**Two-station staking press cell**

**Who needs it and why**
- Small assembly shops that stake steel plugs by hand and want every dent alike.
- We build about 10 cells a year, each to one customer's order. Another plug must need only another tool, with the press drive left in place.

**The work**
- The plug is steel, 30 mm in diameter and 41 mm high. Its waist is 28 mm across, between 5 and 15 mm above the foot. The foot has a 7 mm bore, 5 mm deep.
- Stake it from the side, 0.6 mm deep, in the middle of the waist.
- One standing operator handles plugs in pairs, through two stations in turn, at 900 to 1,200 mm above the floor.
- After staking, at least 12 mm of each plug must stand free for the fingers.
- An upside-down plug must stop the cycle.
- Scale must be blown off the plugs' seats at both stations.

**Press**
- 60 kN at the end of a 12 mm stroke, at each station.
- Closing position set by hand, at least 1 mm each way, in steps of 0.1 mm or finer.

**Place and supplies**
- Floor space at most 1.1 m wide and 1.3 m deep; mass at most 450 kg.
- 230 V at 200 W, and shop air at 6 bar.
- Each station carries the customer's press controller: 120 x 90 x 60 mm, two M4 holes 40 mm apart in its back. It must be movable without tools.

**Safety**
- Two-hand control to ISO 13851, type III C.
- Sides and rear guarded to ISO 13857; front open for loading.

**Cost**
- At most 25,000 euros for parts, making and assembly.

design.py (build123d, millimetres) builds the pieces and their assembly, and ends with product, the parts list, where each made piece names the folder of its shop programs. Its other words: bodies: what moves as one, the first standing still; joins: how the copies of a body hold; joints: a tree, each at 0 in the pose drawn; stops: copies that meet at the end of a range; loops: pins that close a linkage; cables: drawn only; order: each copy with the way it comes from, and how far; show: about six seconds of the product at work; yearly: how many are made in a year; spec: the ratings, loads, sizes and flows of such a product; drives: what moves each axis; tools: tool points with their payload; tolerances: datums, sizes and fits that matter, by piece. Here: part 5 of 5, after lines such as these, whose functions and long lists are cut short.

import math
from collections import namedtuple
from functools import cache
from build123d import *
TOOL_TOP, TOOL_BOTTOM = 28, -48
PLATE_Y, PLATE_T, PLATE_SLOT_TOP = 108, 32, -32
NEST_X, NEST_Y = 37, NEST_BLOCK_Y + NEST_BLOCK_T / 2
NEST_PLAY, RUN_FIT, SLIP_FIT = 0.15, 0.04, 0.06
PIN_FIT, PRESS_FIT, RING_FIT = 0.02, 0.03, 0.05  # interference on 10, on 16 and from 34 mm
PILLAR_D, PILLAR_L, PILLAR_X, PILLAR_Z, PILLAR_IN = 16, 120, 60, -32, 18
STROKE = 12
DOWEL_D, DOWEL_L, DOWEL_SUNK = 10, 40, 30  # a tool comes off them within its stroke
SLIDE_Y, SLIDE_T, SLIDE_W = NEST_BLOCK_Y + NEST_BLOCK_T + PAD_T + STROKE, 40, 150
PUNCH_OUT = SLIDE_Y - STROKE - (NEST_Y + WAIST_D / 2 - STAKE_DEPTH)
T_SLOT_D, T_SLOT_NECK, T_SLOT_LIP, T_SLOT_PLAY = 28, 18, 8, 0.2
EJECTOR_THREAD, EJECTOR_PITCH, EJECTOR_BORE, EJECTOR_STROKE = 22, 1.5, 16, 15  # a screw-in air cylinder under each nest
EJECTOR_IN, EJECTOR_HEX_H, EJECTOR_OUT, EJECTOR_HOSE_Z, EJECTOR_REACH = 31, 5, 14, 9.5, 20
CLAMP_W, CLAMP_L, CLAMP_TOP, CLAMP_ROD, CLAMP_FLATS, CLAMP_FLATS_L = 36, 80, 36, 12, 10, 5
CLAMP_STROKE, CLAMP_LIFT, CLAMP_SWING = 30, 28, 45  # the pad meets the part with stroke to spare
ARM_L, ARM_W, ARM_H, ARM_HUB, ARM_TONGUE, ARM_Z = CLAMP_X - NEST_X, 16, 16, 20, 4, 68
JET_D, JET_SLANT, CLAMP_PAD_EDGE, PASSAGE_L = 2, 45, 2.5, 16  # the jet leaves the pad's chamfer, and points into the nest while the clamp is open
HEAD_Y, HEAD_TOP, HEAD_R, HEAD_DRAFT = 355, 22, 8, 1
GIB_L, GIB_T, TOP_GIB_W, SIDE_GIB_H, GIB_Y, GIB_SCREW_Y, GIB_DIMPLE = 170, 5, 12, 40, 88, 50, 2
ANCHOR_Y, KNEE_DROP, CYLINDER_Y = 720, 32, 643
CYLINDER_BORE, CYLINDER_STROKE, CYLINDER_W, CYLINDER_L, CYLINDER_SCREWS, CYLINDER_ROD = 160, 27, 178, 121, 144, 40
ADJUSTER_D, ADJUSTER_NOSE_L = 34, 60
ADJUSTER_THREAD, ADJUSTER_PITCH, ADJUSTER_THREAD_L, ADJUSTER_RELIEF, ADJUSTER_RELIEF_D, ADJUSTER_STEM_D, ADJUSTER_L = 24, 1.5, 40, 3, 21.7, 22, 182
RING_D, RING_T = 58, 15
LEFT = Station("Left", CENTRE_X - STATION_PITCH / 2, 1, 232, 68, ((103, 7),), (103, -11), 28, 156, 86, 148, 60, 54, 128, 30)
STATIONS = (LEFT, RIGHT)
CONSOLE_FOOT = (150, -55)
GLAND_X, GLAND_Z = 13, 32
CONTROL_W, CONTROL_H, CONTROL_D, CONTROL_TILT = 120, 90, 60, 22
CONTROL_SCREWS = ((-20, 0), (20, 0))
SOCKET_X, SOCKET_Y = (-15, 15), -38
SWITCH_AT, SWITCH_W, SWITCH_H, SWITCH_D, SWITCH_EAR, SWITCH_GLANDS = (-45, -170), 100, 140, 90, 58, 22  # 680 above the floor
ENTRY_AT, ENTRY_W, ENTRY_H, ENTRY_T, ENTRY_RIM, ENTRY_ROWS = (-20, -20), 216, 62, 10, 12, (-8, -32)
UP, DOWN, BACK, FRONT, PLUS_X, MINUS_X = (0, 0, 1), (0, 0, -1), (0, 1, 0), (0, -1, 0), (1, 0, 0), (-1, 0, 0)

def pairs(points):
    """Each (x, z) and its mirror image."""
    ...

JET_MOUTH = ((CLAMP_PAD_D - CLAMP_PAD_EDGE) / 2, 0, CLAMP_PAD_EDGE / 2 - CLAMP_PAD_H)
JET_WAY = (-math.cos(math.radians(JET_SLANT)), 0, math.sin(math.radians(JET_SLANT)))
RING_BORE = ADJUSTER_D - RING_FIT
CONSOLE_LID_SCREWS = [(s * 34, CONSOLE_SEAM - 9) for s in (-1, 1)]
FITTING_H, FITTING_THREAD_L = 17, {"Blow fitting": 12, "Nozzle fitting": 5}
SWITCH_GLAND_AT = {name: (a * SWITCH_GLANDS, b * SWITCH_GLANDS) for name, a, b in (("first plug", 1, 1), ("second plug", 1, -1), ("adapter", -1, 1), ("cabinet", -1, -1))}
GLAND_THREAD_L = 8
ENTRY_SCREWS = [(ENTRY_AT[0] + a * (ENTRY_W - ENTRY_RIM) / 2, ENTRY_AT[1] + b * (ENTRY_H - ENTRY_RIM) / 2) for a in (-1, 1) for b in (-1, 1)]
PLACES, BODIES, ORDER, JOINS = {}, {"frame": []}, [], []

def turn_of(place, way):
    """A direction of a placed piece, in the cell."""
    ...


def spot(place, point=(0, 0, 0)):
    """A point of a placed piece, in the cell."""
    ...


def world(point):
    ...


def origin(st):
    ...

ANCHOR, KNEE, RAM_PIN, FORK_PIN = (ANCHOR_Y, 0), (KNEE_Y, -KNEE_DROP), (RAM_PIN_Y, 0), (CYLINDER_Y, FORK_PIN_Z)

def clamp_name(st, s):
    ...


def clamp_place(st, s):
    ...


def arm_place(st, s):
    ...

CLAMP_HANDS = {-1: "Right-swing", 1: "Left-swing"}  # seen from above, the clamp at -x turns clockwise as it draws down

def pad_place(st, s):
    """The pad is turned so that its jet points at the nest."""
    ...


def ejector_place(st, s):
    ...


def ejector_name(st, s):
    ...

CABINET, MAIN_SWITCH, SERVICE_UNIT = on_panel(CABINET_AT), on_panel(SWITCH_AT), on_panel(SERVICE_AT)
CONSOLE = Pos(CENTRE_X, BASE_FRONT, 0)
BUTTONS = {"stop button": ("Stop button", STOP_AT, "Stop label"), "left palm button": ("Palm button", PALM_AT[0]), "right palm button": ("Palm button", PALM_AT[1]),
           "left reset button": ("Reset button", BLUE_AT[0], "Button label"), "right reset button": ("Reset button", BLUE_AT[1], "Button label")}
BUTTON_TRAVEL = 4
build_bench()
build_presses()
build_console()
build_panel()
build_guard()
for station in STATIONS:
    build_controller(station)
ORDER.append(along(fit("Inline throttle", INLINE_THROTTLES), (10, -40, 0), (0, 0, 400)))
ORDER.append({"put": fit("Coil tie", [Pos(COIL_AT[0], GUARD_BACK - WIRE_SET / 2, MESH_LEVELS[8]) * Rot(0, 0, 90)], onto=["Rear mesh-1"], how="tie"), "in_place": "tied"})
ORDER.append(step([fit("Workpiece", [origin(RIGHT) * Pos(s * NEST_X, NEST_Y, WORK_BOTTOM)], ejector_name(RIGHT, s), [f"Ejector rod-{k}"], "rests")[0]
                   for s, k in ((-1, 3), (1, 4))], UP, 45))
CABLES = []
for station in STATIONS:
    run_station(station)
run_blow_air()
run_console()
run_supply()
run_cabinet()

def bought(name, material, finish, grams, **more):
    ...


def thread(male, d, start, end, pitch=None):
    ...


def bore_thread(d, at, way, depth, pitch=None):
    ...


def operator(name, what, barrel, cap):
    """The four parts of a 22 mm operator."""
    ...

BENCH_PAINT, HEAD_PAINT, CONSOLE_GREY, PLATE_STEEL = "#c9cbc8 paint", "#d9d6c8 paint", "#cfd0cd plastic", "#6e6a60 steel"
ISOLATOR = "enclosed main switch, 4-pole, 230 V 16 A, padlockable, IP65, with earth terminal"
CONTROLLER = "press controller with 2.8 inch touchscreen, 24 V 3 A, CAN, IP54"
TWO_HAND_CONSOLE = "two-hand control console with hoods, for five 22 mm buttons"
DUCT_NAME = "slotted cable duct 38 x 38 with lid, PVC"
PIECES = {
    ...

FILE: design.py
    "Entry plate": bought("membrane cable entry plate 216 x 62, with strain relief, IP65", "PA6", "grey plastic", 110, threads=[bore_thread(4, (x, 0, z), FRONT, ENTRY_T - 2) for x, z in ENTRY_SCREWS]),
    "Top-hat rail": bought("top-hat rail 35 x 7.5, EN 60715, 282 long", "steel", "zinc steel", 95),
    "Earth lug": bought("crimp lug for the earth wire, M5, 1.5 mm2", "copper", "tin", 1),
    "Toothed lock washer": bought("toothed lock washer DIN 6797 A, M5", "spring steel", "zinc steel", 0.2),
    "End stop": bought("screwed end clamp for 35 mm top-hat rail", "PA6", "grey plastic", 10),
    **{f"{st.side} I/O module": bought("CAN input and output module, 24 V, 16 inputs, 4 relay outputs, for top-hat rail", "PC", "grey plastic", 190) for st in STATIONS},
    "Two-hand relay": bought("two-hand safety relay type IIIC, 24 V, 3 NO 6 A, with feedback loop, for top-hat rail", "PC", "yellow plastic", 200),
    "Stop relay": bought("emergency stop safety relay, two channels, 24 V, 4 NO 6 A, with monitored reset and feedback loop, for top-hat rail", "PC", "yellow plastic", 190),
    "24 V terminals": bought("terminal block for 24 V, with a 5 A fuse and a 1 A fuse, for top-hat rail", "PA6", "grey plastic", 45),
    "Power supply": bought("power supply 230 V to 24 V 2.5 A 60 W, for top-hat rail", "PC", "blue plastic", 310),
    "Fuse terminals": bought("mains terminal block with 2 A fuse, neutral and earth, for top-hat rail", "PA6", "grey plastic", 55),
    "Main switch case": bought(ISOLATOR, "PC", "yellow plastic", 380, threads=[bore_thread(16, (x, 0, z), BACK, GLAND_THREAD_L + 2, 1.5) for x, z in SWITCH_GLAND_AT.values()]),
    "Main switch handle": bought(ISOLATOR, "PA6", "red plastic", 30),
    **operator("Stop button", "latching emergency stop pushbutton for a 22 mm hole, 2 NC", "black plastic", "#c8323c plastic"),
    **operator("Palm button", "mushroom push button 22 mm, 42 mm head, momentary, 1 NO + 1 NC", "black plastic", "black plastic"),
    **operator("Reset button", "lit blue pushbutton for a 22 mm hole, 24 V, 2 NO", "chrome", "#0f4fa8 plastic"),
    "Stop label": bought("emergency stop label, 78 mm, yellow", "PVC", "#e6d21e plastic", 6), "Button label": bought("legend plate 30 x 42 for 22 mm buttons", "aluminium", "aluminium", 2),
    "Console base": bought(TWO_HAND_CONSOLE, "PC-ABS", CONSOLE_GREY, 500, threads=[
        *[bore_thread(6, (s * CONSOLE_FOOT[0], CONSOLE_FOOT[1], 0), UP, 17) for s in (-1, 1)], *[bore_thread(16, (s * GLAND_X, 0, GLAND_Z), FRONT, 9, 1.5) for s in (-1, 1)]]),
    "Console cover": bought(TWO_HAND_CONSOLE, "PC-ABS", CONSOLE_GREY, 750, threads=[bore_thread(4, (x, -9.1, z), FRONT, 11.9) for x, z in CONSOLE_LID_SCREWS]),
    "Cable duct": bought(DUCT_NAME, "PVC", "#dedbd2 plastic", 90), "Cable duct lid": bought(DUCT_NAME, "PVC", "#dedbd2 plastic", 45),
    "Controller case": bought(CONTROLLER, "aluminium", "#c8c8c4 paint", 420, threads=[
        *[bore_thread(4, (x, 0, z), FRONT, 10) for x, z in CONTROL_SCREWS], *[thread(True, 12, (x, SOCKET_Y, -CONTROL_H / 2 - 4), (x, SOCKET_Y, -CONTROL_H / 2 - 13), 1) for x in SOCKET_X]]),
    "Controller keypad": bought(CONTROLLER, "PET", "#45484c plastic", 10), "Controller screen": bought(CONTROLLER, "glass", "#2c2e32 plastic", 20),
    "M12 plug": bought("M12 cable plug, 8 pins, A-coded, shielded", "zinc", "nickel", 40, threads=[bore_thread(12, (0, 0, 0), UP, 8, 1)]),
    "M12 cap": bought("M12 sealing cap", "brass", "nickel", 6, threads=[bore_thread(12, (0, 0, 0), UP, 8, 1)]),
    "Pot magnet": bought("rubber-coated pot magnet 43 x 16, M6, 180 N", "neodymium and steel", "black rubber", 95, threads=[bore_thread(6, (0, 0, 0), UP, 9)]),
    "Mains plug": bought("moulded earthed mains plug, 230 V 16 A, on its cord", "PVC", "black plastic", 55),
    "Mains adapter": bought("desktop mains adapter 230 V to 24 V 5 A 120 W", "PC", "black plastic", 650),
}

JOINTS, LOOPS, STOPS, DRIVES, TOOLS = [], [], [], [], []
PRESS_FORCE, CLAMP_FORCE, AIR_BAR = 60000, 120, 6
PISTON_FORCE = round(AIR_BAR / 10 * math.pi * CYLINDER_BORE**2 / 4, -1)
EJECTOR_FORCE = 105  # 6 bar on its bore, less its spring
# The rams are rated as toggle presses are, at the stroke's end. They give 13 kN at its start and 20 kN at 4 mm from its end.
# Slide and stop pad meet with the links 7.5 degrees from straight. The piston's last 5.4 mm take up 0.15 mm of play and spring the frames by 0.9 mm,
# which gives 60 kN and asks 11 kN of the piston. It ends in its own cap, with the links 3.6 degrees from straight. A press that is set deeper, or
# that meets a chip, stalls earlier: the air pressure limits the force to 65 kN, or 75 kN with the least friction.
CLAMP_LEAD = CLAMP_LIFT * 360 / CLAMP_SWING
CLAMP_TORQUE = round(CLAMP_FORCE * CLAMP_LEAD / (2000 * math.pi), 1)


def joint(name, kind, on, moves, at, axis, **more):
    JOINTS.append({"name": name, "type": kind, "on": on, "moves": moves, "at": world(at), "axis": list(axis), **more})


def loop(a, b, at, axis, **more):
    LOOPS.append({"between": [a, b], "at": world(at), "axis": list(axis), **more})


for n, st in enumerate(STATIONS):
    side = st.side.lower()
    ram, front, rear, link, piston, adjuster, slide = (f"{side} {what}" for what in ("ram", "front links", "rear links", "connecting link", "piston", "adjuster", "punch slide"))
    pin = lambda at: spot(origin(st), (0, *at))
    joint(ram, "slide", "frame", ram, pin((HEAD_Y + GIB_Y, 0)), FRONT, range=[0, STROKE])
    joint(f"{side} fine setting", "screw", ram, adjuster, pin((HEAD_Y + 20, 0)), FRONT, range=[-360, 360], pitch=ADJUSTER_PITCH, holds_by=[f"Lock screw-{n + 1}", f"Fine adjuster-{n + 1}"])
    joint(slide, "slide", "frame", slide, spot(origin(st), (PILLAR_X, SLIDE_Y + 12, PILLAR_Z)), FRONT, range=[-ADJUSTER_PITCH, STROKE])
    # The links have no range of their own: the loop swings them 16 degrees until the slide meets the stop pad
    joint(front, "hinge", ram, front, pin(RAM_PIN), PLUS_X)
    joint(rear, "hinge", "frame", rear, pin(ANCHOR), PLUS_X)
    joint(piston, "slide", "frame", piston, (st.x, CYLINDER_Y, -13), UP, range=[0, CYLINDER_STROKE])
    joint(link, "hinge", piston, link, pin(FORK_PIN), PLUS_X)
    loop(rear, front, pin(KNEE), PLUS_X)
    loop(rear, link, pin(KNEE), PLUS_X)
    loop(slide, adjuster, pin((SLIDE_Y + SLIDE_T - T_SLOT_LIP / 2, 0)), FRONT, type="slot", along=list(DOWN))
    STOPS.append({"joint": ram, "at": STROKE, "between": [f"Punch slide-{n + 1}", f"Stop pad-{n + 1}"]})
    DRIVES.append({"joint": ram, "by": [f"Air cylinder body-{n + 1}", f"Air cylinder piston-{n + 1}"], "rated": PRESS_FORCE, "peak": PRESS_FORCE, "speed": 40})
    TOOLS.append({"on": f"Punch-{2 * n + 1}", "at": world(spot(origin(st), (-NEST_X, SLIDE_Y - PUNCH_OUT, 0))), "payload_kg": 0.25})
    for k, s in enumerate((-1, 1)):
        name = clamp_name(st, s)
        joint(name, "screw", "frame", name, spot(clamp_place(st, s), (0, 0, CLAMP_TOP - 10)), (0, 0, s), range=[0, CLAMP_SWING], pitch=-s * CLAMP_LEAD)
        DRIVES.append({"joint": name, "by": [f"{CLAMP_HANDS[s]} clamp {part}-{n + 1}" for part in ("body", "rod")], "rated": CLAMP_TORQUE, "peak": CLAMP_TORQUE, "speed": 150})
        name = ejector_name(st, s)
        joint(name, "slide", "frame", name, spot(ejector_place(st, s), (0, 0, EJECTOR_IN - 5)), UP, range=[0, EJECTOR_STROKE])
        DRIVES.append({"joint": name, "by": [f"Ejector {part}-{2 * n + k + 1}" for part in ("body", "rod")], "rated": EJECTOR_FORCE, "peak": EJECTOR_FORCE, "speed": 50})
for name, (what, at, *_) in BUTTONS.items():
    holder = [f"{what} barrel-1", f"{what} cap-1"] if what == "Stop button" else "hand"
    joint(name, "slide", "frame", name, spot(CONSOLE * at), turn_of(at, DOWN), range=[0, BUTTON_TRAVEL], holds_by=holder)
joint("main switch", "hinge", "frame", "main switch", spot(MAIN_SWITCH, (0, SWITCH_D, 0)), BACK, range=[0, 90], holds_by=["Main switch case-1", "Main switch handle-1"])


def hands(down):
    return {f"{st.side.lower()} palm button": down * BUTTON_TRAVEL for st in STATIONS}


def clamps(down):
    return {clamp_name(st, s): CLAMP_SWING * down for st in STATIONS for s in (-1, 1)}


def ejectors(up):
    return {ejector_name(st, s): EJECTOR_STROKE * up for st in STATIONS for s in (-1, 1)}


def rams(out):
    return {f"{st.side.lower()} ram": STROKE * out for st in STATIONS}


product = {
    "name": "Two-station pneumatic toggle press cell with two-hand control",
    "yearly": 10,
    "pieces": PIECES,
    "bodies": BODIES,
    "joins": JOINS,
    "joints": JOINTS,
    "loops": LOOPS,
    "stops": STOPS,
    "drives": DRIVES,
    "tools": TOOLS,
    # Supply rails
    #   230 V: both plugs' cords end in the main switch, which breaks live and neutral of each. From there one cord feeds the fuse terminals (2 A)
    #     and the power supply, the other the adapter. The cabinet is insulated; panel and base plate are earthed, each at its own screw
    #   24 V, 2.5 A, from the power supply: both safety relays, the reset lamps, the dump valve and the three valve rails
    #   Valve rails A, 0.33 A, and B, 0.17 A, 0.5 A fuses: each through its own contact of the stop relay and of the two-hand relay, to one coil of each press valve;
    #     A also feeds the clamp valves, so that the clamps close only with both hands on the buttons
    #   Valve rail C, 0.33 A, 1 A fuse: through the stop relay alone, to the eject and blow valves, which work with the hands off the buttons too
    #   24 V, 5 A, from the adapter: fused terminals, 5 A for I/O modules and controllers and 1 A for the sensors; its 0 V is joined to the power supply's
    #   Air, 6 bar: coiled hose, service unit with dump valve, 10 mm hose to each valve block
    # In each station
    #   Press cylinder: safety valve with two spools in series, two 10 mm hoses; two coils of 83 mA, on rails A and B, each with its own driver
    #     and its own pair in the 6 mm valve cable. The ram advances only with both coils live, and either spool alone sends it back
    #   Spool switches: both in the two-hand relay's feedback loop, 4 mm cable; a spool that sticks bars the next stroke
    #   Two swing clamps: 5/2 valve, whose spring opens them, two 6 mm hoses each; coil of 83 mA on rail A and the clamp driver, valve cable
    #   Two ejectors: 3/2 valve, a 4 mm hose each; coil of 83 mA on the eject driver, valve cable
    #   Blow nozzles: 3/2 valve, pale 6 mm hoses, and a plug in the right block's spare outlet; coil of 83 mA on the blow driver, valve cable
    #   Two piston switches and two clamp switches (open, and down on a part that is the right way up): M8 plugs, distributor, inputs 1 to 6 of the I/O module
    #   Controller: supply and CAN from the I/O module, 6 mm cable with an M12 plug; its own outputs carry no load
    # For both
    #   Palm buttons: two channels of the two-hand relay, 7 mm cable; its third contact gives input 7 of both modules, the start
    #   Stop button: two channels of the stop relay, 7 mm cable; it drops all coils and the dump valve's, so that the cell is vented. The relay tells input 8
    #   Reset buttons, same cable: one contact re-arms the stop relay, the other goes to input 9; pressure switch: input 10, 4 mm lead
    #   Dump valve: two coils of 83 mA on the stop relay, and two switches in its feedback loop, 5 mm cable
    "cables": CABLES,
    "order": ORDER,
    "show": [{"move": move, "seconds": seconds} for move, seconds in (
        (hands(1), 0.4), (clamps(1), 1), (rams(1), 1.3), (rams(0), 1), (hands(0) | clamps(0), 1), (ejectors(1), 0.7), (ejectors(0), 0.6))],
    "tolerances": {
        **{f"{st.side} {what} plate": {"general": "ISO 2768-mK", "datums": [[40, face, 22], [0, 16, TOOL_TOP]],
                                       "features": [{"at": [x, abs(face - 5), z], "d": d, "position": 0.03} for x, z in pairs([st.dowel])]}
           for st in STATIONS for what, face, d in (("reaction", PLATE_T, DOWEL_D - PIN_FIT), ("anvil", 0, DOWEL_D + SLIP_FIT))},
        "together": [["Base plate", "Side frame"]],
        "Scale ring": {"general": "ISO 2768-mK", "features": [{"at": [RING_BORE / 2, 0, RING_T / 2], "size": "JS7"}]},
        "Fine adjuster": {"general": "ISO 2768-mK", "features": [{"at": [ADJUSTER_D / 2, 0, ADJUSTER_NOSE_L - RING_T / 2], "size": "js7"}]}},
    "spec": {
        "grams": 390000,
        "volts": 230, "watts": 200,
        # The press force stands at the end of the travel, not over all of it
        "work": [{"drive": f"{st.side.lower()} piston", "by": "fluid", "out": f"{st.side.lower()} ram", "travel": STROKE, "newtons": PRESS_FORCE, "rated": PISTON_FORCE} for st in STATIONS],
        "loads": [{"joint": f"{st.side.lower()} ram", "newtons": PRESS_FORCE} for st in STATIONS],
        "flows": [{"of": "air", "bar": AIR_BAR, "bore": JET_D, "in": world(spot(arm_place(LEFT, s), (ARM_L, 0, ARM_Z + ARM_H + FITTING_H - 1))),
                   "out": world(spot(pad_place(LEFT, s), tuple(Vector(JET_MOUTH) + Vector(JET_WAY))))} for s in (-1, 1)]},
}
